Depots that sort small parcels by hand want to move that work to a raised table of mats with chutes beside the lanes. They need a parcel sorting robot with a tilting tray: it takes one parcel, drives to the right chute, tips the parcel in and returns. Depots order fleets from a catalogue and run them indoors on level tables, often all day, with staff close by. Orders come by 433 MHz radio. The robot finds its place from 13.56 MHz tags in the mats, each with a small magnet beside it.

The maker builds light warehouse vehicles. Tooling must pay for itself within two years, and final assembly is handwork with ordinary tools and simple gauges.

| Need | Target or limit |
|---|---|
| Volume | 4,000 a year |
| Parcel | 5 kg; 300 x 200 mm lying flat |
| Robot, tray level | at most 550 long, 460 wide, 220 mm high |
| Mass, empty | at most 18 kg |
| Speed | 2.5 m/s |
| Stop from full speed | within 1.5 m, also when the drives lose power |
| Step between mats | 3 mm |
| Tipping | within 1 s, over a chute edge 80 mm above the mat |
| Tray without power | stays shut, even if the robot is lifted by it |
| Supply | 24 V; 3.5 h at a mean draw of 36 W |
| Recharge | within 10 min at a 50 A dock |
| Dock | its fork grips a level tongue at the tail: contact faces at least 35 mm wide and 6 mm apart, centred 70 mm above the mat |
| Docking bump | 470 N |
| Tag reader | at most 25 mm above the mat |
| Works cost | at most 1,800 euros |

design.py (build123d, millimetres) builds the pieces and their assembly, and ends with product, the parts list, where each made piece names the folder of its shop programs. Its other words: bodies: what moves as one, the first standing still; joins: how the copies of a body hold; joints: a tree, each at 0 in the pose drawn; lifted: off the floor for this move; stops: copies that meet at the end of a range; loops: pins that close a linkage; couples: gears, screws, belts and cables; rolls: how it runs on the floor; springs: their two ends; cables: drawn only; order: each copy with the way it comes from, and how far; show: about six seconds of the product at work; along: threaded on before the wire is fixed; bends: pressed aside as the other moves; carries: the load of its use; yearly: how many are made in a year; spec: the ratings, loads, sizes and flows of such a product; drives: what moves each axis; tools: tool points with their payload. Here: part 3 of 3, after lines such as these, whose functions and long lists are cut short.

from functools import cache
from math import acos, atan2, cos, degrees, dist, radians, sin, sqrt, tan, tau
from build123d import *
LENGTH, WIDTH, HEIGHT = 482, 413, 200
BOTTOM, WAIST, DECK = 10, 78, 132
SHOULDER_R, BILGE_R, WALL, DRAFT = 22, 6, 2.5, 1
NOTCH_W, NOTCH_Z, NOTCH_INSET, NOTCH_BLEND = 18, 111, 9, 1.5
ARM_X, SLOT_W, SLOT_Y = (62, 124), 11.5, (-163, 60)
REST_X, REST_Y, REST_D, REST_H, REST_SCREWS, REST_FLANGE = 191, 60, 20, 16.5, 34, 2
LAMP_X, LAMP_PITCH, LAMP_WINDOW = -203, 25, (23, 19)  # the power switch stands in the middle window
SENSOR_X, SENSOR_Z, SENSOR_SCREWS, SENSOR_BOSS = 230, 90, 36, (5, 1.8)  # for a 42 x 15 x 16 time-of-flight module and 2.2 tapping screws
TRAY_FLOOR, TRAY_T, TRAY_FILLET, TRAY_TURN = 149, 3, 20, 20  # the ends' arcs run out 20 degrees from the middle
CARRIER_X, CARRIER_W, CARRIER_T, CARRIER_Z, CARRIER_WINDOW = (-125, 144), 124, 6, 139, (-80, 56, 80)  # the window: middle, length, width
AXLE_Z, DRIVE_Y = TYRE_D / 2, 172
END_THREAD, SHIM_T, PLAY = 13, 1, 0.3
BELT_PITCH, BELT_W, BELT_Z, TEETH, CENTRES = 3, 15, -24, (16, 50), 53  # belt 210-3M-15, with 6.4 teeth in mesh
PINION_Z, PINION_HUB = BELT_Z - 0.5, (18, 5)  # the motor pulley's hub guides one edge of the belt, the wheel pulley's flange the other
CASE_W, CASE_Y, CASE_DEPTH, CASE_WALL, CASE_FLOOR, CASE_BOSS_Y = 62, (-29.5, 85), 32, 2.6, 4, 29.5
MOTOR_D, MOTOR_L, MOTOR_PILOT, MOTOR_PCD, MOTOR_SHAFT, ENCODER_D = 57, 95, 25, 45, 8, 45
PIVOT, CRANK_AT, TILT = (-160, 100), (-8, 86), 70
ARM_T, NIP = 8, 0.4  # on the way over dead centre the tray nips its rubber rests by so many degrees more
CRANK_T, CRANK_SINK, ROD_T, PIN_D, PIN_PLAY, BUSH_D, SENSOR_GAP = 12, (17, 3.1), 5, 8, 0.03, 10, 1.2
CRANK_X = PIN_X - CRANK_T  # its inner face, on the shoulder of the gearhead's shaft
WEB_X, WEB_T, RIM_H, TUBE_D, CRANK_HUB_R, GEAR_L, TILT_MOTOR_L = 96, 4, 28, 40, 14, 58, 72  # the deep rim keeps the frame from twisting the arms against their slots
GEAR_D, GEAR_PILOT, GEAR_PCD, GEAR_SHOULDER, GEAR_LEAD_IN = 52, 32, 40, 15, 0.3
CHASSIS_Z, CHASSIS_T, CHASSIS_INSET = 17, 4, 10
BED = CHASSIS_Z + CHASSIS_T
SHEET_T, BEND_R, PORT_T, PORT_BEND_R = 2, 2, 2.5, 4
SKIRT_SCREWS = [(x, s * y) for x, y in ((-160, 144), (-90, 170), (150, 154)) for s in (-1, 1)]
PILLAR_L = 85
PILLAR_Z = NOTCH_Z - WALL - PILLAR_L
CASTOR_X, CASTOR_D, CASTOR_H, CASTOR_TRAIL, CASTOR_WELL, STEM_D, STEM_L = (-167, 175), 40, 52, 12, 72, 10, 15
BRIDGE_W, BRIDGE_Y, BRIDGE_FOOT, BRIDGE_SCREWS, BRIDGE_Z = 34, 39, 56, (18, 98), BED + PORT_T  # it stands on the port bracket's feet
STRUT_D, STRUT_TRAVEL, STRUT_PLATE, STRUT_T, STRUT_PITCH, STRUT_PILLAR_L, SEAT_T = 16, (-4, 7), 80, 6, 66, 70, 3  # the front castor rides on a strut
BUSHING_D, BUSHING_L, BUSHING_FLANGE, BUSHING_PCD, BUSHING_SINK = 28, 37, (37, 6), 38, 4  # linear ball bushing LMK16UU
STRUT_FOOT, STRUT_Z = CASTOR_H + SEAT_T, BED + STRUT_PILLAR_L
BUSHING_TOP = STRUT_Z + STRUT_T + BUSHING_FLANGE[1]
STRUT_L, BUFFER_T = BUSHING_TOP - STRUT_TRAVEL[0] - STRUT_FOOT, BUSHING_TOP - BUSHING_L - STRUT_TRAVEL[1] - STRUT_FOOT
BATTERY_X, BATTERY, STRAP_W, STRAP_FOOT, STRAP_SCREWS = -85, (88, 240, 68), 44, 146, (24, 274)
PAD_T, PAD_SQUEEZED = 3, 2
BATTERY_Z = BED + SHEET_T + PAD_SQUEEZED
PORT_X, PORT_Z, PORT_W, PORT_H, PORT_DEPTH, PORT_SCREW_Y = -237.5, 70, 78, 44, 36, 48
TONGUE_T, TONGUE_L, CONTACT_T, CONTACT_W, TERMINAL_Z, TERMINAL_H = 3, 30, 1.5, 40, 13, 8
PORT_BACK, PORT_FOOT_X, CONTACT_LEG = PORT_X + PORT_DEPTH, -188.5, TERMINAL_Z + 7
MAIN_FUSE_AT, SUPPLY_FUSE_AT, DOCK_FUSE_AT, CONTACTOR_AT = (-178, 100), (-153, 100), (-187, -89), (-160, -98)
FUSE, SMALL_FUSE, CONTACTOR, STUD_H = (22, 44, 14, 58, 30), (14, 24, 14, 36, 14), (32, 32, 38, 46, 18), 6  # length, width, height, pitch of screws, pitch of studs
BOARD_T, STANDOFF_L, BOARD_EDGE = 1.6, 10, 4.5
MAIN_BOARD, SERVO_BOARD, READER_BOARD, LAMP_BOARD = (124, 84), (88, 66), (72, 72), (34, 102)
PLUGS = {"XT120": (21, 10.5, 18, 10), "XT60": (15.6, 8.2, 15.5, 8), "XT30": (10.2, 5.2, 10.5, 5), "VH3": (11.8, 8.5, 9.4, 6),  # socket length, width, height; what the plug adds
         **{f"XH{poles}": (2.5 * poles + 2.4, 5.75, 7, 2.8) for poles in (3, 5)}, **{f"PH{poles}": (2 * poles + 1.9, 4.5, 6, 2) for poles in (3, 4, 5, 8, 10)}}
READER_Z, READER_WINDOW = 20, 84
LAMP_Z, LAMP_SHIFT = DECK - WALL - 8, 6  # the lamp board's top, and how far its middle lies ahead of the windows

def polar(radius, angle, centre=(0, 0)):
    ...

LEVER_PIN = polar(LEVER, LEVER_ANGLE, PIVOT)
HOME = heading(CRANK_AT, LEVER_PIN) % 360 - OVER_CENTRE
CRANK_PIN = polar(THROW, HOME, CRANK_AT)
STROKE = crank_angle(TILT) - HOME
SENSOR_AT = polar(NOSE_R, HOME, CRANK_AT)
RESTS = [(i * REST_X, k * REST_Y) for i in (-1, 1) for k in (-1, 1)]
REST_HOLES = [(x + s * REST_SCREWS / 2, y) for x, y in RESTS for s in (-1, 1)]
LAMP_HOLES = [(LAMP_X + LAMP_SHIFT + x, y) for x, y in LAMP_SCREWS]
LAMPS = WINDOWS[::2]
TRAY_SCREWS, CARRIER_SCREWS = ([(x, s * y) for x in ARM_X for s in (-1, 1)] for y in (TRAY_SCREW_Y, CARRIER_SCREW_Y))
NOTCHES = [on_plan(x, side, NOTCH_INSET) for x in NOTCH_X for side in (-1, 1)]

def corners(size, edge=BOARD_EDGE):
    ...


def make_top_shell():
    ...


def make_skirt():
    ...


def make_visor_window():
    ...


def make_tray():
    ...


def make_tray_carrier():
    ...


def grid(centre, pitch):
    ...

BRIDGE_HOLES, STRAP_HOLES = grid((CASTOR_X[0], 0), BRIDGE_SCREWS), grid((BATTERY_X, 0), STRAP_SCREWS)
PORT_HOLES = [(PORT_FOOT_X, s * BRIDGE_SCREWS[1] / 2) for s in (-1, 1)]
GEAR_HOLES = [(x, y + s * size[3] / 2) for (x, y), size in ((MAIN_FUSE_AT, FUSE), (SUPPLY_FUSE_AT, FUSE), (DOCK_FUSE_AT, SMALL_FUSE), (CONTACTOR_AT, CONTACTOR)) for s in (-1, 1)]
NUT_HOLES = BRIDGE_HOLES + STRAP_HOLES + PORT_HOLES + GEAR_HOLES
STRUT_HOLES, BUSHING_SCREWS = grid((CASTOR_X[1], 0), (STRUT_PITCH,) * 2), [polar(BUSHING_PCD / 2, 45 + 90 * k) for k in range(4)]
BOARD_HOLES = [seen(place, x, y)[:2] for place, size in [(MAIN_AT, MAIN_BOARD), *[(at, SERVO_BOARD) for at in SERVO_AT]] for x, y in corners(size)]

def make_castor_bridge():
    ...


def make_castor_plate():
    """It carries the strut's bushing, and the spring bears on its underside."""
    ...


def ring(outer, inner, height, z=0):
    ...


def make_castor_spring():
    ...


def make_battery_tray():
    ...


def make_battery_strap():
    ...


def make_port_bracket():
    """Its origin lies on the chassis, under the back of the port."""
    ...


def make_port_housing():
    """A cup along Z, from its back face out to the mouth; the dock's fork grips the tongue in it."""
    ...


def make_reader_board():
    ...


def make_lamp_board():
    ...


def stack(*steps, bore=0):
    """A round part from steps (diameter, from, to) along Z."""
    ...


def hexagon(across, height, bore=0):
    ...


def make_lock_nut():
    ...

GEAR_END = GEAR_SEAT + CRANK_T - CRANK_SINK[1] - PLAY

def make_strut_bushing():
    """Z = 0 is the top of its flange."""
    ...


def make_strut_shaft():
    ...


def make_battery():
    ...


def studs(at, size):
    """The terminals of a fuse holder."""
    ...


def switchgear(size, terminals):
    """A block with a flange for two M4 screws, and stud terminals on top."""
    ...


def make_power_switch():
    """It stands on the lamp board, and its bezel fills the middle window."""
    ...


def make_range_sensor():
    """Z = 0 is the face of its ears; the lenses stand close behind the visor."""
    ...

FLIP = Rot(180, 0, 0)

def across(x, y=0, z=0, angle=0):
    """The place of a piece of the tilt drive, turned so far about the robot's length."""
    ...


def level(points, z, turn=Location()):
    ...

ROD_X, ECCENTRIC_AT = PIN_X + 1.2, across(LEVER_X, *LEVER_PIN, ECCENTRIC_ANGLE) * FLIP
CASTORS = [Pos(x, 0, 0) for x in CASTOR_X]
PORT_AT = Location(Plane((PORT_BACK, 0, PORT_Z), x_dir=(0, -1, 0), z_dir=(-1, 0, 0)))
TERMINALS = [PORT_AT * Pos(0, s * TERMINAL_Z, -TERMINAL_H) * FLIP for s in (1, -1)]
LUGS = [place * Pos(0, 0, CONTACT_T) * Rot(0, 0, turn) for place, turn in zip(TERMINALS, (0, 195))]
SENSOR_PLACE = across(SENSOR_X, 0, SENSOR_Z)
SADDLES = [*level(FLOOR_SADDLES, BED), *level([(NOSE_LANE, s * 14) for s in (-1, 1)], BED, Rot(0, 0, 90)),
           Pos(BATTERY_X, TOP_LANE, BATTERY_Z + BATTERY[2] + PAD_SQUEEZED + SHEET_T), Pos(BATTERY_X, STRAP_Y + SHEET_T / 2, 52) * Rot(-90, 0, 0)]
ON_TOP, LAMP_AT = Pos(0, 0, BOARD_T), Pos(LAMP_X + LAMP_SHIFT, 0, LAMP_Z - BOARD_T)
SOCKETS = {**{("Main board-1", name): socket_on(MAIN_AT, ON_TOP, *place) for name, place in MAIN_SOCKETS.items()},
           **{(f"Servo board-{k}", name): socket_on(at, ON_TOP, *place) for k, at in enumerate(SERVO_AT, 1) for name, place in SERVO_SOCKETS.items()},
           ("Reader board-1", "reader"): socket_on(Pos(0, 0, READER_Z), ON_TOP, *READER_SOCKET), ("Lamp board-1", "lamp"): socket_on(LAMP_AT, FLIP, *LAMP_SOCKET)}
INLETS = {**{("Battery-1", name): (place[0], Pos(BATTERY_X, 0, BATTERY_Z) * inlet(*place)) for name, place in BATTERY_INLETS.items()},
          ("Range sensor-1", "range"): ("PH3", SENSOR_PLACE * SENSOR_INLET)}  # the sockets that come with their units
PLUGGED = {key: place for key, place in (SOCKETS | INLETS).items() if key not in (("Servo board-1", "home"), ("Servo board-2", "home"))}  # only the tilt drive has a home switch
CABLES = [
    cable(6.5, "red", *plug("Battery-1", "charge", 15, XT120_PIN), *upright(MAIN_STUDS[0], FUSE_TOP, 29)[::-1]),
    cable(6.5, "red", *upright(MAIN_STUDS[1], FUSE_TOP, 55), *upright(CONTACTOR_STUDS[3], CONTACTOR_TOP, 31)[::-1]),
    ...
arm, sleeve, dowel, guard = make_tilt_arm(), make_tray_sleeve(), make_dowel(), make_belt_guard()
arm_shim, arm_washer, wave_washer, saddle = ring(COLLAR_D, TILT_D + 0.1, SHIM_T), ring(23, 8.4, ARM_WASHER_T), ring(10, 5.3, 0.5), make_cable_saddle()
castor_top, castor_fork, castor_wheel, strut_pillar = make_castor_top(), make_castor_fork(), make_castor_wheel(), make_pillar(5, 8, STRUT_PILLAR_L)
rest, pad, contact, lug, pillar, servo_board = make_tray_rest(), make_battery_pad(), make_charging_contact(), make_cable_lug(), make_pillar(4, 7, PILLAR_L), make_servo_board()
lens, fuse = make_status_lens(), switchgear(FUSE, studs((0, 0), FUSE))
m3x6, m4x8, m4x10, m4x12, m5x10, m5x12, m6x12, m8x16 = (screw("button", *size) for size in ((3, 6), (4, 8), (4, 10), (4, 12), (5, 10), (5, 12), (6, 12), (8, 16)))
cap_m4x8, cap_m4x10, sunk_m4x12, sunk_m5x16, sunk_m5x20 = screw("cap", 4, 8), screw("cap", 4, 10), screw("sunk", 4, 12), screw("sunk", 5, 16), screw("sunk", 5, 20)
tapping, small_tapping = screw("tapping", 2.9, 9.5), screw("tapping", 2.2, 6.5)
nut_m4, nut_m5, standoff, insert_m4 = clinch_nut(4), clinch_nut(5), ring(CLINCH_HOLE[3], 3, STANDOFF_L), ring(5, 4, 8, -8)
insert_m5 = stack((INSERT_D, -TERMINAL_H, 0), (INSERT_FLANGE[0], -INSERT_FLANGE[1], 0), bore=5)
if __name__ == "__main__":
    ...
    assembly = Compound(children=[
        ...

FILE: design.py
        across(CRANK_X - SENSOR_GAP, *SENSOR_AT) * stack((8, -30, 0)),  # Home sensor-1
        across(WEB_X - WEB_T - 4, *SENSOR_AT, HOME + 90) * hexagon(13, 4, 8),  # Sensor nut-1
        Pos(0, 0, CARRIER_Z) * make_tray_carrier(),  # Tray carrier-1
        *[place * sunk_m5x16 for place in level(CARRIER_SCREWS, CARRIER_Z + CARRIER_T)],  # Carrier screw, nylon patch
        make_tray(),  # Tray-1
        *[place * sleeve for place in level(TRAY_SCREWS, TRAY_FLOOR)],  # Tray sleeve
        *[place * sunk_m5x20 for place in level(TRAY_SCREWS, TRAY_FLOOR)],  # Tray screw, nylon patch

        Pos(CASTOR_X[0], 0, BRIDGE_Z) * make_castor_bridge(),  # Castor bridge-1
        *[place * castor_top for place in CASTORS],  # Castor top
        *[place * castor_fork for place in CASTORS],  # Castor fork
        *[place * Pos(-CASTOR_TRAIL, 0, CASTOR_D / 2) * Rot(90, 0, 0) * castor_wheel for place in CASTORS],  # Castor wheel
        CASTORS[0] * Pos(0, 0, CASTOR_H + SHEET_T) * make_lock_nut(),  # Castor nut-1
        *[place * strut_pillar for place in level(STRUT_HOLES, BED)],  # Strut pillar
        CASTORS[1] * Pos(0, 0, STRUT_Z) * make_castor_plate(),  # Castor plate-1
        *[place * m5x12 for place in level(STRUT_HOLES, STRUT_Z + STRUT_T)],  # Plate screw, thread lock
        CASTORS[1] * Pos(0, 0, BUSHING_TOP) * make_strut_bushing(),  # Strut bushing-1
        *[CASTORS[1] * place * cap_m4x8 for place in level(BUSHING_SCREWS, BUSHING_TOP - BUSHING_SINK)],  # Bushing screw, thread lock
        CASTORS[1] * Pos(0, 0, STRUT_FOOT) * make_strut_shaft(),  # Strut shaft-1
        CASTORS[1] * ring(34, STEM_D + 1, SEAT_T, CASTOR_H),  # Spring seat-1
        CASTORS[1] * ring(BUSHING_D, STRUT_D - 0.2, BUFFER_T, STRUT_FOOT),  # Strut buffer-1
        CASTORS[1] * Pos(0, 0, STRUT_FOOT) * make_castor_spring(),  # Castor spring-1
        CASTORS[1] * ring(22, 6.6, 2, STRUT_FOOT + STRUT_L),  # Strut washer-1
        CASTORS[1] * Pos(0, 0, STRUT_FOOT + STRUT_L + 2) * m6x12,  # Strut screw, thread lock-1
        *[place * m4x12 for place in level(BRIDGE_HOLES, BRIDGE_Z + SHEET_T)],  # Bridge screw
        *[place * m4x10 for place in level(PORT_HOLES, BED + PORT_T)],  # Bracket screw

        Pos(BATTERY_X, 0, BED) * make_battery_tray(),  # Battery tray-1
        *[Pos(BATTERY_X, 0, z) * pad for z in (BED + SHEET_T, BATTERY_Z + BATTERY[2] + PAD_SQUEEZED - PAD_T)],  # Battery pad
        Pos(BATTERY_X, 0, BATTERY_Z) * make_battery(),  # Battery-1
        Pos(BATTERY_X, 0, BED + SHEET_T) * make_battery_strap(),  # Battery strap-1
        *[place * m4x10 for place in level(STRAP_HOLES, BED + 2 * SHEET_T)],  # Strap screw
        Pos(*MAIN_FUSE_AT, BED) * fuse,  # Main fuse-1
        Pos(*SUPPLY_FUSE_AT, BED) * fuse,  # Supply fuse-1
        Pos(*DOCK_FUSE_AT, BED) * switchgear(SMALL_FUSE, studs((0, 0), SMALL_FUSE)),  # Dock fuse-1
        Pos(*CONTACTOR_AT, BED) * switchgear(CONTACTOR, grid((0, 0), (CONTACTOR[4],) * 2)),  # Charge contactor-1
        *[place * m4x10 for place in level(GEAR_HOLES, BED + 3)],  # Switchgear screw
        Pos(PORT_BACK, 0, BED) * make_port_bracket(),  # Port bracket-1
        PORT_AT * make_port_housing(),  # Port housing-1
        *[PORT_AT * Pos(s * PORT_SCREW_Y, 0, -PORT_T) * FLIP * nut_m4 for s in (-1, 1)],  # Port nut
        *[PORT_AT * Pos(s * PORT_SCREW_Y, 0, WALL) * m4x8 for s in (-1, 1)],  # Port screw
        *[PORT_AT * Rot(0, 0, turn) * contact for turn in (0, 180)],  # Charging contact
        *[place * insert_m5 for place in TERMINALS],  # Terminal insert
        *[place * lug for place in LUGS],  # Cable lug
        *[place * Pos(0, 0, 1) * wave_washer for place in LUGS],  # Terminal spring washer
        *[place * Pos(0, 0, 1.5) * m5x10 for place in LUGS],  # Terminal screw
        *[place * saddle for place in SADDLES],  # Cable saddle

        make_skirt(),  # Skirt-1
        *[place * m4x10 for place in level(SKIRT_SCREWS, CHASSIS_Z - WALL, FLIP)],  # Skirt screw, nylon patch
        Pos(0, 0, READER_Z) * make_reader_board(),  # Reader board-1
        *[place * tapping for place in level(corners(READER_BOARD), READER_Z + BOARD_T)],  # Reader screw
        *[place * Pos(0, 0, PILLAR_Z) * insert_m4 for place in NOTCHES],  # Pillar insert
        *[place * Pos(0, 0, PILLAR_Z) * Rot(0, 0, 30) * pillar for place in NOTCHES],  # Pillar
        make_top_shell(),  # Top shell-1
        *[place * Pos(0, 0, NOTCH_Z) * m4x10 for place in NOTCHES],  # Shell screw
        make_visor_window(),  # Visor window-1
        SENSOR_PLACE * make_range_sensor(),  # Range sensor-1
        *[SENSOR_PLACE * Pos(s * SENSOR_SCREWS / 2, 0, -1.5) * FLIP * small_tapping for s in (-1, 1)],  # Sensor screw
        *[place * lens for place in level(LAMPS, DECK - WALL)],  # Status lens
        LAMP_AT * make_lamp_board(),  # Lamp board-1

        Pos(LAMP_X, 0, LAMP_Z) * make_power_switch(),  # Power switch-1
        *[place * tapping for place in level(LAMP_HOLES, LAMP_Z - BOARD_T, FLIP)],  # Lamp screw
        *[place * rest for place in level(RESTS, DECK)],  # Tray rest
        *[place * tapping for place in level(REST_HOLES, DECK + REST_FLANGE)],  # Rest screw
    ])


def of(name, *numbers):
    """The names of copies: of("Pin", 4) gives the first four, of("Pin", 3, 4) the third to the fourth."""
    first, last = numbers if len(numbers) > 1 else (1, *numbers)
    return [f"{name}-{k}" for k in range(first, last + 1)]


def share(name, each, k):
    """The copies that belong to the k-th of several like units."""
    return of(name, each * (k - 1) + 1, each * k)


def bearing(k, name="Bearing"):
    return [f"{name} inner ring-{k}", f"{name} outer ring-{k}"]


def put(copies, way=(0, 0, 1), travel=130):
    return {"put": [copies] if isinstance(copies, str) else copies, "from": list(way), "travel": travel}


def made(name, material, finish, **more):
    return {name: {"folder": name.lower().replace(" ", "_"), "material": material, "finish": finish, **more}}


def thread(male, d, start, end, pitch=None):
    return {"male": male, "d": d, "pitch": pitch or {3: 0.5, 4: 0.7, 5: 0.8, 6: 1, 10: 1.5}[d], "from": list(start), "to": list(end)}


def face_threads(d, circle, depth, first):
    return [thread(False, d, (*polar(circle / 2, first + 90 * k), 0), (*polar(circle / 2, first + 90 * k), -depth)) for k in range(4)]


def pillar_threads(d, length):
    return [thread(True, d, (0, 0, 0), (0, 0, -7)), thread(False, d, (0, 0, length), (0, 0, length - 10))]


ABOVE, BELOW, AHEAD, ASTERN = (0, 0, 1), (0, 0, -1), (1, 0, 0), (-1, 0, 0)
SIDES = ((1, "right", -1), (2, "left", 1))


def wheel_drive_steps(k, side):
    """The axle is built up on its cover in the open, with the belt, and slides into the bracket. The motor's pulley then enters the slack belt,
    in sight and reach through the open top of the case; the motor is slid up and screwed fast, and the guard goes on."""
    out, back = (0, side, 0), (0, -side, 0)
    return [{"group": f"cover {k}", "steps": [{"put": [f"Bearing cover-{k}"]}, put(bearing(2 * k - 1), back, 20), put(f"Axle-{k}", out, 60), put(f"Spacer ring-{2 * k}", back, 40),
                                              put(f"Pulley key-{k}", (-side, 0, 0), 30), put(f"Wheel pulley-{k}", back, 40), put(f"Spacer ring-{2 * k - 1}", back, 20), put(bearing(2 * k), back, 20),
                                              put(f"End washer-{k}", back, 20), put(f"End screw, thread lock-{k}", back, 20), put(f"Belt-{k}", back, 40)]},
            {"group": f"motor {k}", "steps": [{"put": [f"Wheel motor-{k}", f"Wheel motor shaft-{k}"]}, put(f"Motor pulley-{k}", out, 40), put(f"Pulley set screw, thread lock-{k}", AHEAD, 20)]},
            {"group": f"drive {k}", "steps": [{"put": [f"Drive bracket-{k}"]}, put(share("Cover dowel", 2, k), out, 20), put(share("Foot dowel", 2, k), BELOW, 30),
                                              put(f"@cover {k}", out, 50), put(share("Cover screw", 4, k), out, 30), put(f"@motor {k}", back, 50), put(share("Motor screw, thread lock", 4, k), out, 60),
                                              put(f"Belt guard-{k}", out, 30), put(share("Guard screw", 2, k), out, 30)]},
            put(f"@drive {k}"), put(share("Foot screw, thread lock", 4, k), BELOW, 30),
            {"group": f"wheel {k}", "steps": [{"put": [f"Hub-{k}"]}, put(f"Tyre-{k}", back, 40)]},
            put(f"@wheel {k}", out, 40), put(share("Hub screw, thread lock", 3, k), out, 30)]


def connector(key, word):
    """The name of the socket or the plug at a key of SOCKETS or INLETS."""
    if word == "socket" and key in INLETS:
        return key[0]
    connectors = {"socket": SOCKETS, "plug": PLUGGED}[word]
    kind = connectors[key][0]
    return f"{kind} {word}-{[other for other in connectors if connectors[other][0] == kind].index(key) + 1}"


def fitted(board_name, way=ABOVE, *more):
    """The step that solders a board's sockets on, and more on its top."""
    return {"group": board_name, "steps": [{"put": [board_name]}, put([connector(key, "socket") for key in SOCKETS if key[0] == board_name], way, 20), *[put(copy, travel=20) for copy in more]]}


def plugs_of(*boards):
    return [connector(key, "plug") for key in PLUGGED if key[0] in boards]


def castor(k):
    return [f"Castor top-{k}", f"Castor fork-{k}", f"Castor wheel-{k}"]


YELLOW, BLACK = "#f7bc10 plastic", "#1c1c1e plastic"
WHEEL_MOTOR = "brushless servo motor 57 mm, 24 V 100 W, 0.4 N m at 2400 rpm, with Hall sensors and 1024-line encoder"
GEARMOTOR = "brushless servo gearmotor 24 V 60 W, 7.5 N m at 60 rpm, with planetary gearhead, Hall sensors and 1024-line encoder"  # continuous: 0.19 N m at 3000 rpm, through 50:1 at 80%
CASTOR = "swivel castor 40 mm with M10 stem and thread lock, double ball race, polyurethane tread, wheel on a sealed ball bearing, 40 kg"
STRUT = "linear guide: flanged ball bushing LMK16UU with its hardened shaft 16 x 52, tapped M10 and M6"

product = {
    "name": "Parcel sorting robot with tilt tray",
    "yearly": 4000,
    "pieces": {
        **made("Tray", "ABS", YELLOW), **made("Top shell", "ABS", YELLOW), **made("Skirt", "PC-ABS", BLACK),
        **made("Visor window", "PC", "#0c0c0e plastic"), **made("Status lens", "PC", "#3a0d0d plastic"), **made("Port housing", "PC-ABS V0", BLACK),
        **made("Tray rest", "rubber NR", "black rubber"), **made("Tyre", "rubber NR", "black rubber"), **made("Battery pad", "foam", "dark grey foam"),
        **made("Hub", "aluminium 6061-T6", "aluminium"), **made("Axle", "steel C45", "blackened steel"), **made("Wheel pulley", "sintered steel", "steel"),
        **made("Drive bracket", "aluminium A380", "aluminium"), **made("Bearing cover", "aluminium A380", "aluminium"), **made("Tilt frame", "aluminium A380", "aluminium"),
        **made("Tilt shaft", "steel C45", "blackened steel"), **made("Tilt arm", "structural steel S355", "zinc steel"),
        **made("Crank", "structural steel S355", "zinc steel"), **made("Rod", "structural steel S355", "zinc steel"),
        **made("Eccentric", "steel C45", "blackened steel"), **made("Tray sleeve", "aluminium 6061-T6", "aluminium"),
        **made("Chassis", "aluminium 5052-H32", "aluminium"), **made("Tray carrier", "aluminium 5052-H32", "aluminium"),
        **made("Castor plate", "aluminium 5052-H32", "aluminium"), **made("Belt guard", "aluminium 5052-H32", "aluminium"),
        **made("Castor bridge", "steel DC01", "zinc steel"), **made("Port bracket", "structural steel S355", "zinc steel"),
        **made("Battery tray", "steel DC01", "zinc steel"), **made("Battery strap", "steel DC01", "zinc steel"),
        **made("Castor spring", "spring steel", "steel"), **made("Charging contact", "copper", "silver"),
        **made("Main board", "FR4", "green"), **made("Servo board", "FR4", "green"), **made("Reader board", "FR4", "green"), **made("Lamp board", "FR4", "green"),
        "Wheel motor": {"bought": WHEEL_MOTOR, "finish": "black paint", "material": "steel", "grams": 1088, "threads": face_threads(4, MOTOR_PCD, 8, 0)},
        "Wheel motor shaft": {"bought": WHEEL_MOTOR, "finish": "steel", "material": "steel", "grams": 19},
        "Tilt gearmotor": {"bought": GEARMOTOR, "finish": "black paint", "material": "steel", "grams": 1410, "threads": face_threads(5, GEAR_PCD, 10, 45)},
        "Gearhead output": {"bought": GEARMOTOR, "finish": "steel", "material": "steel", "grams": 52, "threads": [thread(False, 4, (0, 0, GEAR_END), (0, 0, GEAR_END - 11))]},
        "Motor pulley": {"bought": "timing pulley HTD 3M, 16 teeth, with hub as its one flange, bore 8 with flat", "finish": "aluminium", "material": "aluminium", "grams": 7,
                         "threads": [thread(False, 3, (PINION_HUB[0] / 2, 0, -PINION_HUB[1] / 2), (MOTOR_SHAFT / 2 - 0.5, 0, -PINION_HUB[1] / 2))]},
        "Belt": {"bought": "toothed belt HTD 210-3M-15, 3 mm pitch", "finish": "black rubber", "material": "rubber", "grams": 8},
        "Bearing inner ring": {"bought": "BEARING 6001"}, "Bearing outer ring": {"bought": "BEARING 6001"},
        "Tilt bearing inner ring": {"bought": "BEARING 6804"}, "Tilt bearing outer ring": {"bought": "BEARING 6804"},
        "Arm shim": {"bought": "shim ring 20 x 23 x 1", "finish": "steel", "material": "steel", "grams": 0.8},
        "Arm washer": {"bought": "thick washer DIN 6340 M8", "finish": "blackened steel", "material": "steel", "grams": 11},
        "Spacer ring": {"bought": "shim ring 12 x 16 x 1", "finish": "steel", "material": "steel", "grams": 0.7},
        "End washer": {"bought": "large washer ISO 7093 M5", "finish": "zinc steel", "material": "steel", "grams": 1.4},
        "Pulley key": {"bought": "parallel key DIN 6885 A 4 x 4 x 10", "finish": "steel", "material": "steel", "grams": 1.1},
        "Crank washer": {"bought": "countersunk end washer 4.5 x 16 x 3", "finish": "blackened steel", "material": "steel", "grams": 4},
        "Link pin": {"bought": "shoulder screw ISO 7379 8 x 8 M6, hardened and ground, with thread lock", "finish": "blackened steel", "material": "steel", "grams": 11, "threads": [thread(True, 6, (0, 0, 0), (0, 0, -11))]},
        "Rod bush": {"bought": "flanged polymer bush 8 x 10 x 7.5", "finish": "#6b6b60 plastic", "material": "PA6", "grams": 0.5},
        "Lever bush": {"bought": "flanged polymer bush 10 x 12 x 7", "finish": "#6b6b60 plastic", "material": "PA6", "grams": 0.5},
        "Strut bushing": {"bought": STRUT, "finish": "steel", "material": "steel", "grams": 104},
        "Strut shaft": {"bought": STRUT, "finish": "steel", "material": "steel", "grams": 68,
                        "threads": [thread(False, STEM_D, (0, 0, 0), (0, 0, STEM_L + 3)), thread(False, 6, (0, 0, STRUT_L), (0, 0, STRUT_L - END_THREAD))]},
        "Strut pillar": {"bought": "hexagon spacer M5 x 70, male and female", "finish": "aluminium", "material": "aluminium", "grams": 10.3, "threads": pillar_threads(5, STRUT_PILLAR_L)},
        "Spring seat": {"bought": "large washer DIN 440 M10", "finish": "zinc steel", "material": "steel", "grams": 19},
        "Strut washer": {"bought": "large washer DIN 440 M6", "finish": "zinc steel", "material": "steel", "grams": 5.4},
        "Strut buffer": {"bought": "rubber buffer ring 16 x 28 x 4", "finish": "black rubber", "material": "rubber", "grams": 2},
        "Home sensor": {"bought": "inductive home switch M8 x 1, 5 to 30 V, NPN, 2 mm", "finish": "nickel", "material": "brass", "grams": 12, "threads": [thread(True, 8, (0, 0, 0), (0, 0, -26), 1)]},
        "Castor top": {"bought": CASTOR, "finish": "zinc steel", "material": "steel", "grams": 45, "threads": [thread(True, STEM_D, (0, 0, CASTOR_H), (0, 0, CASTOR_H + STEM_L))]},
        "Castor fork": {"bought": CASTOR, "finish": "zinc steel", "material": "steel", "grams": 36},
        "Castor wheel": {"bought": CASTOR, "finish": "dark grey rubber", "material": "TPU", "grams": 30},
        "Battery": {"bought": "lithium titanate battery pack 24 V 6 Ah, with management board, protection, thermistor and keyed sockets", "finish": "#2456a8 plastic", "material": "ABS V0", "grams": 2800},
        "Main fuse": {"bought": "MIDI fuse 60 A 32 V in its holder", "finish": "black plastic", "material": "PA6-GF30 V0", "grams": 45},
        "Charge contactor": {"bought": "contactor 80 A, coil 24 V 2 W", "finish": "black plastic", "material": "PBT-GF30 V0", "grams": 95},
        "Supply fuse": {"bought": "MIDI fuse 30 A 32 V in its holder", "finish": "black plastic", "material": "PA6-GF30 V0", "grams": 45},
        "Dock fuse": {"bought": "blade fuse 2 A 32 V in its holder", "finish": "black plastic", "material": "PA6-GF30 V0", "grams": 12},
        "Power switch": {"bought": "rocker switch 24 V 3 A, for boards", "finish": "#a01414 plastic", "material": "PA6 V0", "grams": 5},
        "Range sensor": {"bought": "infrared time-of-flight distance sensor 5 V 0.7 W, 0.1 to 7 m on black, 100 Hz, serial output", "finish": "black plastic", "material": "ABS", "grams": 5},
        "Terminal insert": {"bought": "flanged brass heat-set insert M5 x 8, knurled, flange 10 x 1", "finish": "brass", "material": "brass", "grams": 1.2, "threads": [thread(False, 5, (0, 0, 0), (0, 0, -TERMINAL_H))]},
        "Cable lug": {"bought": "crimp cable lug M5, 10 mm2", "finish": "tin", "material": "copper", "grams": 4},
        "Cable saddle": {"bought": "self-adhesive wire saddle 14 x 18", "finish": "white plastic", "material": "PA6", "grams": 0.9},
        "Aerial": {"bought": "helical aerial 433 MHz", "finish": "copper", "material": "copper", "grams": 1},
        "XT120 plug": {"bought": "keyed 2-pole 60 A XT120 plug", "finish": "#e0b020 plastic", "material": "PA6 V0", "grams": 8},
        **{f"{kind} {word}": {"bought": f"{series} {word}", "finish": colour, "material": "PA6 V0", "grams": grams} for word in ("socket", "plug") for kind, series, colour, grams in (
            ("XT60", "keyed 2-pole 30 A XT60", "#e0b020 plastic", 3.5), ("XT30", "keyed 2-pole 15 A XT30", "#e0b020 plastic", 1), ("VH3", "keyed 3-pole 10 A JST VH", "white plastic", 1),
            *[(kind, f"keyed {kind[2:]}-pole {dict(XH=3, PH=2)[kind[:2]]} A JST {kind[:2]}", "white plastic", 0.3) for kind in PLUGS if kind[:2] in ("XH", "PH")])},
        "Pillar": {"bought": "hexagon spacer M4 x 85, male and female", "finish": "aluminium", "material": "aluminium", "grams": 9.6, "threads": pillar_threads(4, PILLAR_L)},
        "Hub screw, thread lock": {"bought": "ISO4762 M4x10", "finish": "blackened steel"},
        "Rest screw": {"bought": "TAPPING 2.9x9.5", "finish": "blackened steel"},
        # The screws of tray, carrier and skirt are locked by a dry patch: a liquid lock would crack the plastic.
        "Tray screw, nylon patch": {"bought": "ISO10642 M5x20", "finish": "zinc steel"}, "Carrier screw, nylon patch": {"bought": "ISO10642 M5x16"},
        **{name: {"bought": standard} for standard, names in {
            "CLINCH M4": ["Chassis nut", "Skirt nut", "Port nut"], "CLINCH M5": ["Strut nut"], "ISO7040 M10": ["Castor nut"], "STANDOFF M3x10": ["Standoff"],
            "INSERT M4x8": ["Pillar insert"], "ISO2338 4x10": ["Cover dowel", "Foot dowel"], "ISO4035 M8x1": ["Sensor nut"],
            "ISO7380 M3x6": ["Board screw"], "ISO7380 M4x8": ["Port screw"], "ISO7380 M4x12": ["Bridge screw"], "ISO7380 M6x12": ["Strut screw, thread lock"], "ISO7380 M8x16": ["Arm screw, thread lock"],
            "ISO7380 M4x10": ["Motor screw, thread lock", "Guard screw", "Bracket screw", "Strap screw", "Switchgear screw", "Skirt screw, nylon patch", "Shell screw"],
            "ISO7380 M5x12": ["Foot screw, thread lock", "Plate screw, thread lock"],
            "ISO7380 M5x10": ["End screw, thread lock", "Gearhead screw, thread lock", "Terminal screw"], "DIN137 M5": ["Terminal spring washer"],
            "ISO10642 M4x12": ["Cover screw", "Crank screw, thread lock"], "ISO4762 M4x8": ["Bushing screw, thread lock"], "ISO4026 M3x5": ["Pulley set screw, thread lock"],
            "ISO4762 M6x20": ["Eccentric screw, thread lock"], "TAPPING 2.2x6.5": ["Sensor screw"], "TAPPING 2.9x9.5": ["Lamp screw", "Reader screw"]}.items() for name in names},
    },
    "bodies": {
        "frame": ["Chassis-1"],
        **{f"{side} wheel": [f"{name}-{k}" for name in ("Tyre", "Hub", "Axle", "Wheel pulley", "Pulley key", "End washer", "End screw, thread lock")]
           + share("Bearing inner ring", 2, k) + share("Spacer ring", 2, k) + share("Hub screw, thread lock", 3, k) for k, side, _ in SIDES},
        **{f"{side} rotor": [f"Wheel motor shaft-{k}", f"Motor pulley-{k}", f"Pulley set screw, thread lock-{k}"] for k, side, _ in SIDES},
        "tray": ["Tray-1", "Tray carrier-1", "Tilt shaft-1", "Eccentric-1", "Eccentric screw, thread lock-1", *of("Tray sleeve", 4), *of("Tray screw, nylon patch", 4), *of("Carrier screw, nylon patch", 4), *of("Tilt arm", 2),
                 *of("Tilt bearing inner ring", 2), *of("Arm shim", 2), *of("Arm washer", 2), *of("Arm screw, thread lock", 2)],
        "crank": ["Crank-1", "Gearhead output-1", "Crank washer-1", "Crank screw, thread lock-1", "Link pin-1"],
        "rod": ["Rod-1", "Rod bush-1", "Lever bush-1"],
        "castor mount": ["Strut shaft-1", "Castor top-2", "Spring seat-1", "Strut buffer-1", "Strut washer-1", "Strut screw, thread lock-1"],
        "rear fork": ["Castor fork-1"], "rear roller": ["Castor wheel-1"], "front fork": ["Castor fork-2"], "front roller": ["Castor wheel-2"],
    },
    "joins": [
        *[[copy, "Chassis-1", "press"] for copy in of("Chassis nut", len(NUT_HOLES)) + of("Skirt nut", len(SKIRT_SCREWS)) + of("Strut nut", 4) + of("Standoff", len(BOARD_HOLES))],
        *[[copy, holder, "press"] for holder, copies in {
            "Port bracket-1": of("Port nut", 2),
            "Port housing-1": of("Terminal insert", 2), "Skirt-1": of("Pillar insert", len(NOTCHES)),
            "Tray-1": of("Tray sleeve", 4), "Rod-1": ["Rod bush-1", "Lever bush-1"], "Strut shaft-1": ["Strut buffer-1"], "Tilt frame-1": ["Tilt bearing outer ring-1", *of("Foot dowel", 5, 6)],
            "Tilt shaft-1": of("Tilt bearing inner ring", 2) + of("Tilt arm", 2)}.items() for copy in copies],
        *[join for k in (1, 2) for join in (
            *[[copy, f"Drive bracket-{k}", "press"] for copy in share("Cover dowel", 2, k) + share("Foot dowel", 2, k)],
            *[[copy, f"Axle-{k}", "press"] for copy in share("Bearing inner ring", 2, k)],
            [f"Bearing outer ring-{2 * k - 1}", f"Bearing cover-{k}", "press"], [f"Tyre-{k}", f"Hub-{k}", "glue"])],
        ["Visor window-1", "Top shell-1", "glue"], *[[copy, "Top shell-1", "glue"] for copy in of("Status lens", 2)],
        *[[connector(key, "socket"), key[0], "solder"] for key in SOCKETS], ["Aerial-1", "Main board-1", "solder"], ["Power switch-1", "Lamp board-1", "solder"],
        *[[connector(key, "plug"), connector(key, "socket"), "press"] for key in PLUGGED],  # their contacts grip, and they pull out by hand
        ["Battery pad-1", "Battery tray-1", "glue"], ["Battery pad-2", "Battery strap-1", "glue"],
        *[[copy, "Chassis-1", "glue"] for copy in of("Cable saddle", 6)], *[[copy, "Battery strap-1", "glue"] for copy in of("Cable saddle", 7, 8)],
    ],
    "joints": [
        *[{"name": f"{side} wheel", "type": "hinge", "on": "frame", "moves": f"{side} wheel", "at": [0, s * DRIVE_Y, AXLE_Z], "axis": [0, 1, 0]} for _, side, s in SIDES],
        *[{"name": f"{side} rotor", "type": "hinge", "on": "frame", "moves": f"{side} rotor", "at": [0, s * (DRIVE_Y - CASE_DEPTH), AXLE_Z + CENTRES], "axis": [0, 1, 0]} for _, side, s in SIDES],
        {"name": "tilt crank", "type": "hinge", "on": "frame", "moves": "crank", "at": [WEB_X, *CRANK_AT], "axis": [1, 0, 0], "range": [0, int(STROKE)]},
        {"name": "crank pin", "type": "hinge", "on": "crank", "moves": "rod", "at": [ROD_X + ROD_T / 2, *CRANK_PIN], "axis": [1, 0, 0]},
        {"name": "tray tilt", "type": "hinge", "on": "frame", "moves": "tray", "at": [sum(ARM_X) / 2, *PIVOT], "axis": [1, 0, 0], "range": [-NIP, TILT]},
        {"name": "castor spring", "type": "slide", "on": "frame", "moves": "castor mount", "at": [CASTOR_X[1], 0, CASTOR_H], "axis": [0, 0, 1], "range": list(STRUT_TRAVEL), "lifted": True},
        *[joint for end, on, x in zip(("rear", "front"), ("frame", "castor mount"), CASTOR_X) for joint in (
            {"name": f"{end} swivel", "type": "hinge", "on": on, "moves": f"{end} fork", "at": [x, 0, CASTOR_H - 7], "axis": [0, 0, 1]},
            {"name": f"{end} roller", "type": "hinge", "on": f"{end} fork", "moves": f"{end} roller", "at": [x - CASTOR_TRAIL, 0, CASTOR_D / 2], "axis": [0, 1, 0]})],
    ],
    "loops": [{"between": ["rod", "tray"], "at": [ROD_X + ROD_T / 2, *LEVER_PIN], "axis": [1, 0, 0]}],
    "stops": [{"joint": "castor spring", "at": STRUT_TRAVEL[0], "between": ["Strut washer-1", "Strut bushing-1"]},
              {"joint": "castor spring", "at": STRUT_TRAVEL[1], "between": ["Strut buffer-1", "Strut bushing-1"]},
              {"joint": "tilt crank", "at": 0, "between": ["Crank-1", "Tilt frame-1"]}],
    "bends": [[copy, "Tray-1"] for copy in of("Tray rest", 4)],
    "couples": [{"follows": f"{side} rotor", "drive": f"{side} wheel", "between": [f"Motor pulley-{k}", f"Wheel pulley-{k}"], "belt": f"Belt-{k}"} for k, side, _ in SIDES],
    "springs": [{"copy": "Castor spring-1", "from": ["castor mount", [CASTOR_X[1], 0, STRUT_FOOT]], "to": ["frame", [CASTOR_X[1], 0, STRUT_Z]]}],
    "drives": [*[{"joint": f"{side} wheel", "by": [f"Wheel motor-{k}", f"Wheel motor shaft-{k}"], "rated": 1.2, "peak": 2.4, "speed": 3820, "brake": False} for k, side, _ in SIDES],  # 50:16; held to 2.5 m/s
               {"joint": "tilt crank", "by": ["Tilt gearmotor-1", "Gearhead output-1"], "rated": 7.5, "peak": 15, "speed": 360, "brake": False}],
    "tools": [{"on": "Tray-1", "at": [0, 0, TRAY_FLOOR], "payload_kg": 5}],
    "carries": [{"on": ["Tray-1"], "newtons": 49}],
    "rolls": {"along": [1, 0, 0], "wheels": [["right wheel", "Tyre-1"], ["left wheel", "Tyre-2"], ["rear roller", "Castor wheel-1"], ["front roller", "Castor wheel-2"]]},
    "cables": CABLES,
    "order": [
        {"put": ["Chassis-1"]}, put(of("Chassis nut", len(NUT_HOLES)) + of("Strut nut", 4) + of("Standoff", len(BOARD_HOLES)), BELOW, 20), put(of("Skirt nut", len(SKIRT_SCREWS)), travel=20),
        put(of("Cable saddle", 6), travel=30), fitted("Main board-1", ABOVE, "Aerial-1"), *[fitted(name) for name in of("Servo board", 3)],
        put([f"@{name}" for name in ("Main board-1", *of("Servo board", 3))], travel=30), put(of("Board screw", len(BOARD_HOLES)), travel=30), put(plugs_of("Main board-1", *of("Servo board", 3)), travel=30),
        *[step for k, _, s in SIDES for step in wheel_drive_steps(k, s)],
        {"group": "front castor", "steps": [{"put": ["Castor plate-1"]}, put(["Strut bushing-1", "Strut shaft-1"], travel=60), put(of("Bushing screw, thread lock", 4), travel=30),
                                            put("Strut washer-1", travel=20), put("Strut screw, thread lock-1", travel=30), put("Strut buffer-1", BELOW, 20), put("Castor spring-1", BELOW, 50),
                                            put("Spring seat-1", BELOW, 20), put(castor(2), BELOW, 30)]},
        put(of("Strut pillar", 4)), put("@front castor"), put(of("Plate screw, thread lock", 4), travel=30),
        {"group": "rod", "steps": [{"put": ["Rod-1"]}, put(["Rod bush-1", "Lever bush-1"], ASTERN, 20)]},
        {"group": "front arm", "steps": [{"put": ["Tilt arm-2"]}, put("@rod", ASTERN, 20), put("Eccentric-1", ASTERN, 20), put("Eccentric screw, thread lock-1", ASTERN, 30)]},
        {"group": "tilt drive", "steps": [
            {"put": ["Tilt frame-1"]}, put(of("Foot dowel", 5, 6), BELOW, 30), put(bearing(1, "Tilt bearing"), ASTERN, 20), put("Tilt shaft-1", AHEAD, 80), put(bearing(2, "Tilt bearing"), AHEAD, 30),
            put("Arm shim-1", ASTERN, 20), put("Arm shim-2", AHEAD, 20),
            put("Home sensor-1", ASTERN, 40), put("Sensor nut-1", ASTERN, 40),
            put(["Tilt gearmotor-1", "Gearhead output-1"], ASTERN, 60), put(of("Gearhead screw, thread lock", 4), AHEAD, 40),
            put("Crank-1", AHEAD, 30), put("Crank washer-1", AHEAD, 20), put("Crank screw, thread lock-1", AHEAD, 30),
            put("@front arm", AHEAD, 40), put("Link pin-1", AHEAD, 40), {"put": ["Tilt arm-1"], "path": [[-14, 0, 0], [0, 0, 120]]},
            put("Arm washer-1", ASTERN, 20), put("Arm screw, thread lock-1", ASTERN, 25), put("Arm washer-2", AHEAD, 20), put("Arm screw, thread lock-2", AHEAD, 25)]},
        put("@tilt drive"), put(of("Foot screw, thread lock", 9, 12), BELOW, 30),
        {"group": "port", "steps": [{"put": ["Port housing-1"]}, put(of("Terminal insert", 2), AHEAD, 20), put(of("Charging contact", 2), AHEAD, 50)]},
        {"group": "port bracket", "steps": [{"put": ["Port bracket-1"]}, put(of("Port nut", 2), AHEAD, 20), put("@port", ASTERN, 40), put(of("Port screw", 2), ASTERN, 50),
                                            put(of("Cable lug", 2), AHEAD, 20), put(of("Terminal spring washer", 2), AHEAD, 20), put(of("Terminal screw", 2), AHEAD, 20)]},
        put("@port bracket"), put(of("Bracket screw", 2)),
        {"group": "rear castor", "steps": [{"put": ["Castor bridge-1"]}, put(castor(1), BELOW, 60), put("Castor nut-1", travel=30)]},
        {"put": ["@rear castor"], "path": [[0, 0, 5], [18, 0, 0], [0, 0, 120]]}, put(of("Bridge screw", 4)),
        put(["Main fuse-1", "Supply fuse-1", "Dock fuse-1", "Charge contactor-1"]), put(of("Switchgear screw", len(GEAR_HOLES))),
        put("Battery tray-1"), put("Battery pad-1"), put("Battery-1"), {"group": "strap", "steps": [{"put": ["Battery strap-1"]}, put("Battery pad-2", BELOW, 80),
                                                                                                    put("Cable saddle-7", travel=30), put("Cable saddle-8", (0, 1, 0), 30)]},
        put("@strap"), put(of("Strap screw", 4)), put(plugs_of("Battery-1"), ASTERN, 20),
        fitted("Reader board-1"), fitted("Lamp board-1", BELOW, "Power switch-1"),
        {"group": "skirt", "steps": [{"put": ["Skirt-1"]}, put(of("Pillar insert", len(NOTCHES)), travel=80), put("@Reader board-1", travel=80), put(of("Reader screw", 4) + plugs_of("Reader board-1"), travel=80)]},
        put("@skirt", BELOW, 100), put(of("Skirt screw, nylon patch", len(SKIRT_SCREWS)), BELOW, 30), put(of("Pillar", len(NOTCHES))),
        {"group": "visor", "steps": [{"put": ["Visor window-1"]}, put("Range sensor-1", ASTERN, 70), put(of("Sensor screw", 2), ASTERN, 70), put(plugs_of("Range sensor-1"), BELOW, 30)]},
        {"group": "shell", "steps": [{"put": ["Top shell-1"]}, {"put": ["@visor"], "path": [[-90, 0, 0], [0, 0, -90]]}, put(of("Status lens", 2), BELOW, 100), put("@Lamp board-1", BELOW, 100),
                                     put(of("Lamp screw", len(LAMP_HOLES)) + plugs_of("Lamp board-1"), BELOW, 100), put(of("Tray rest", 4), travel=20), put(of("Rest screw", 8), travel=30)]},
        put("@shell"), put(of("Shell screw", len(NOTCHES)), travel=40), put("Tray carrier-1", travel=20), put(of("Carrier screw, nylon patch", 4), travel=30),
        {"group": "tray", "steps": [{"put": ["Tray-1"]}, put(of("Tray sleeve", 4), travel=70)]}, put("@tray", travel=20), put(of("Tray screw, nylon patch", 4), travel=70),
    ],
    "show": [{"move": {"roll": 450}, "seconds": 1.5}, {"move": {"tilt crank": int(STROKE)}, "seconds": 1.2}, {"light": True, "seconds": 0.5},
             {"move": {"tilt crank": 0}, "seconds": 1.9}, {"move": {"roll": 900}, "seconds": 1.5}],
    "spec": {"size": [LENGTH, WIDTH, HEIGHT], "volts": 24, "watts": 36, "run_hours": 3.5,  # the mean draw
             "work": [{"drive": "tilt crank", "by": "motor", "out": "tray tilt", "travel": TILT, "newtons": 49 * -PIVOT[0], "rated": 7500}],
             "loads": [{"on": "Port housing-1", "newtons": 470, "way": [1, 0, 0]}],  # a bump against the dock
             "grams": 14000},
}
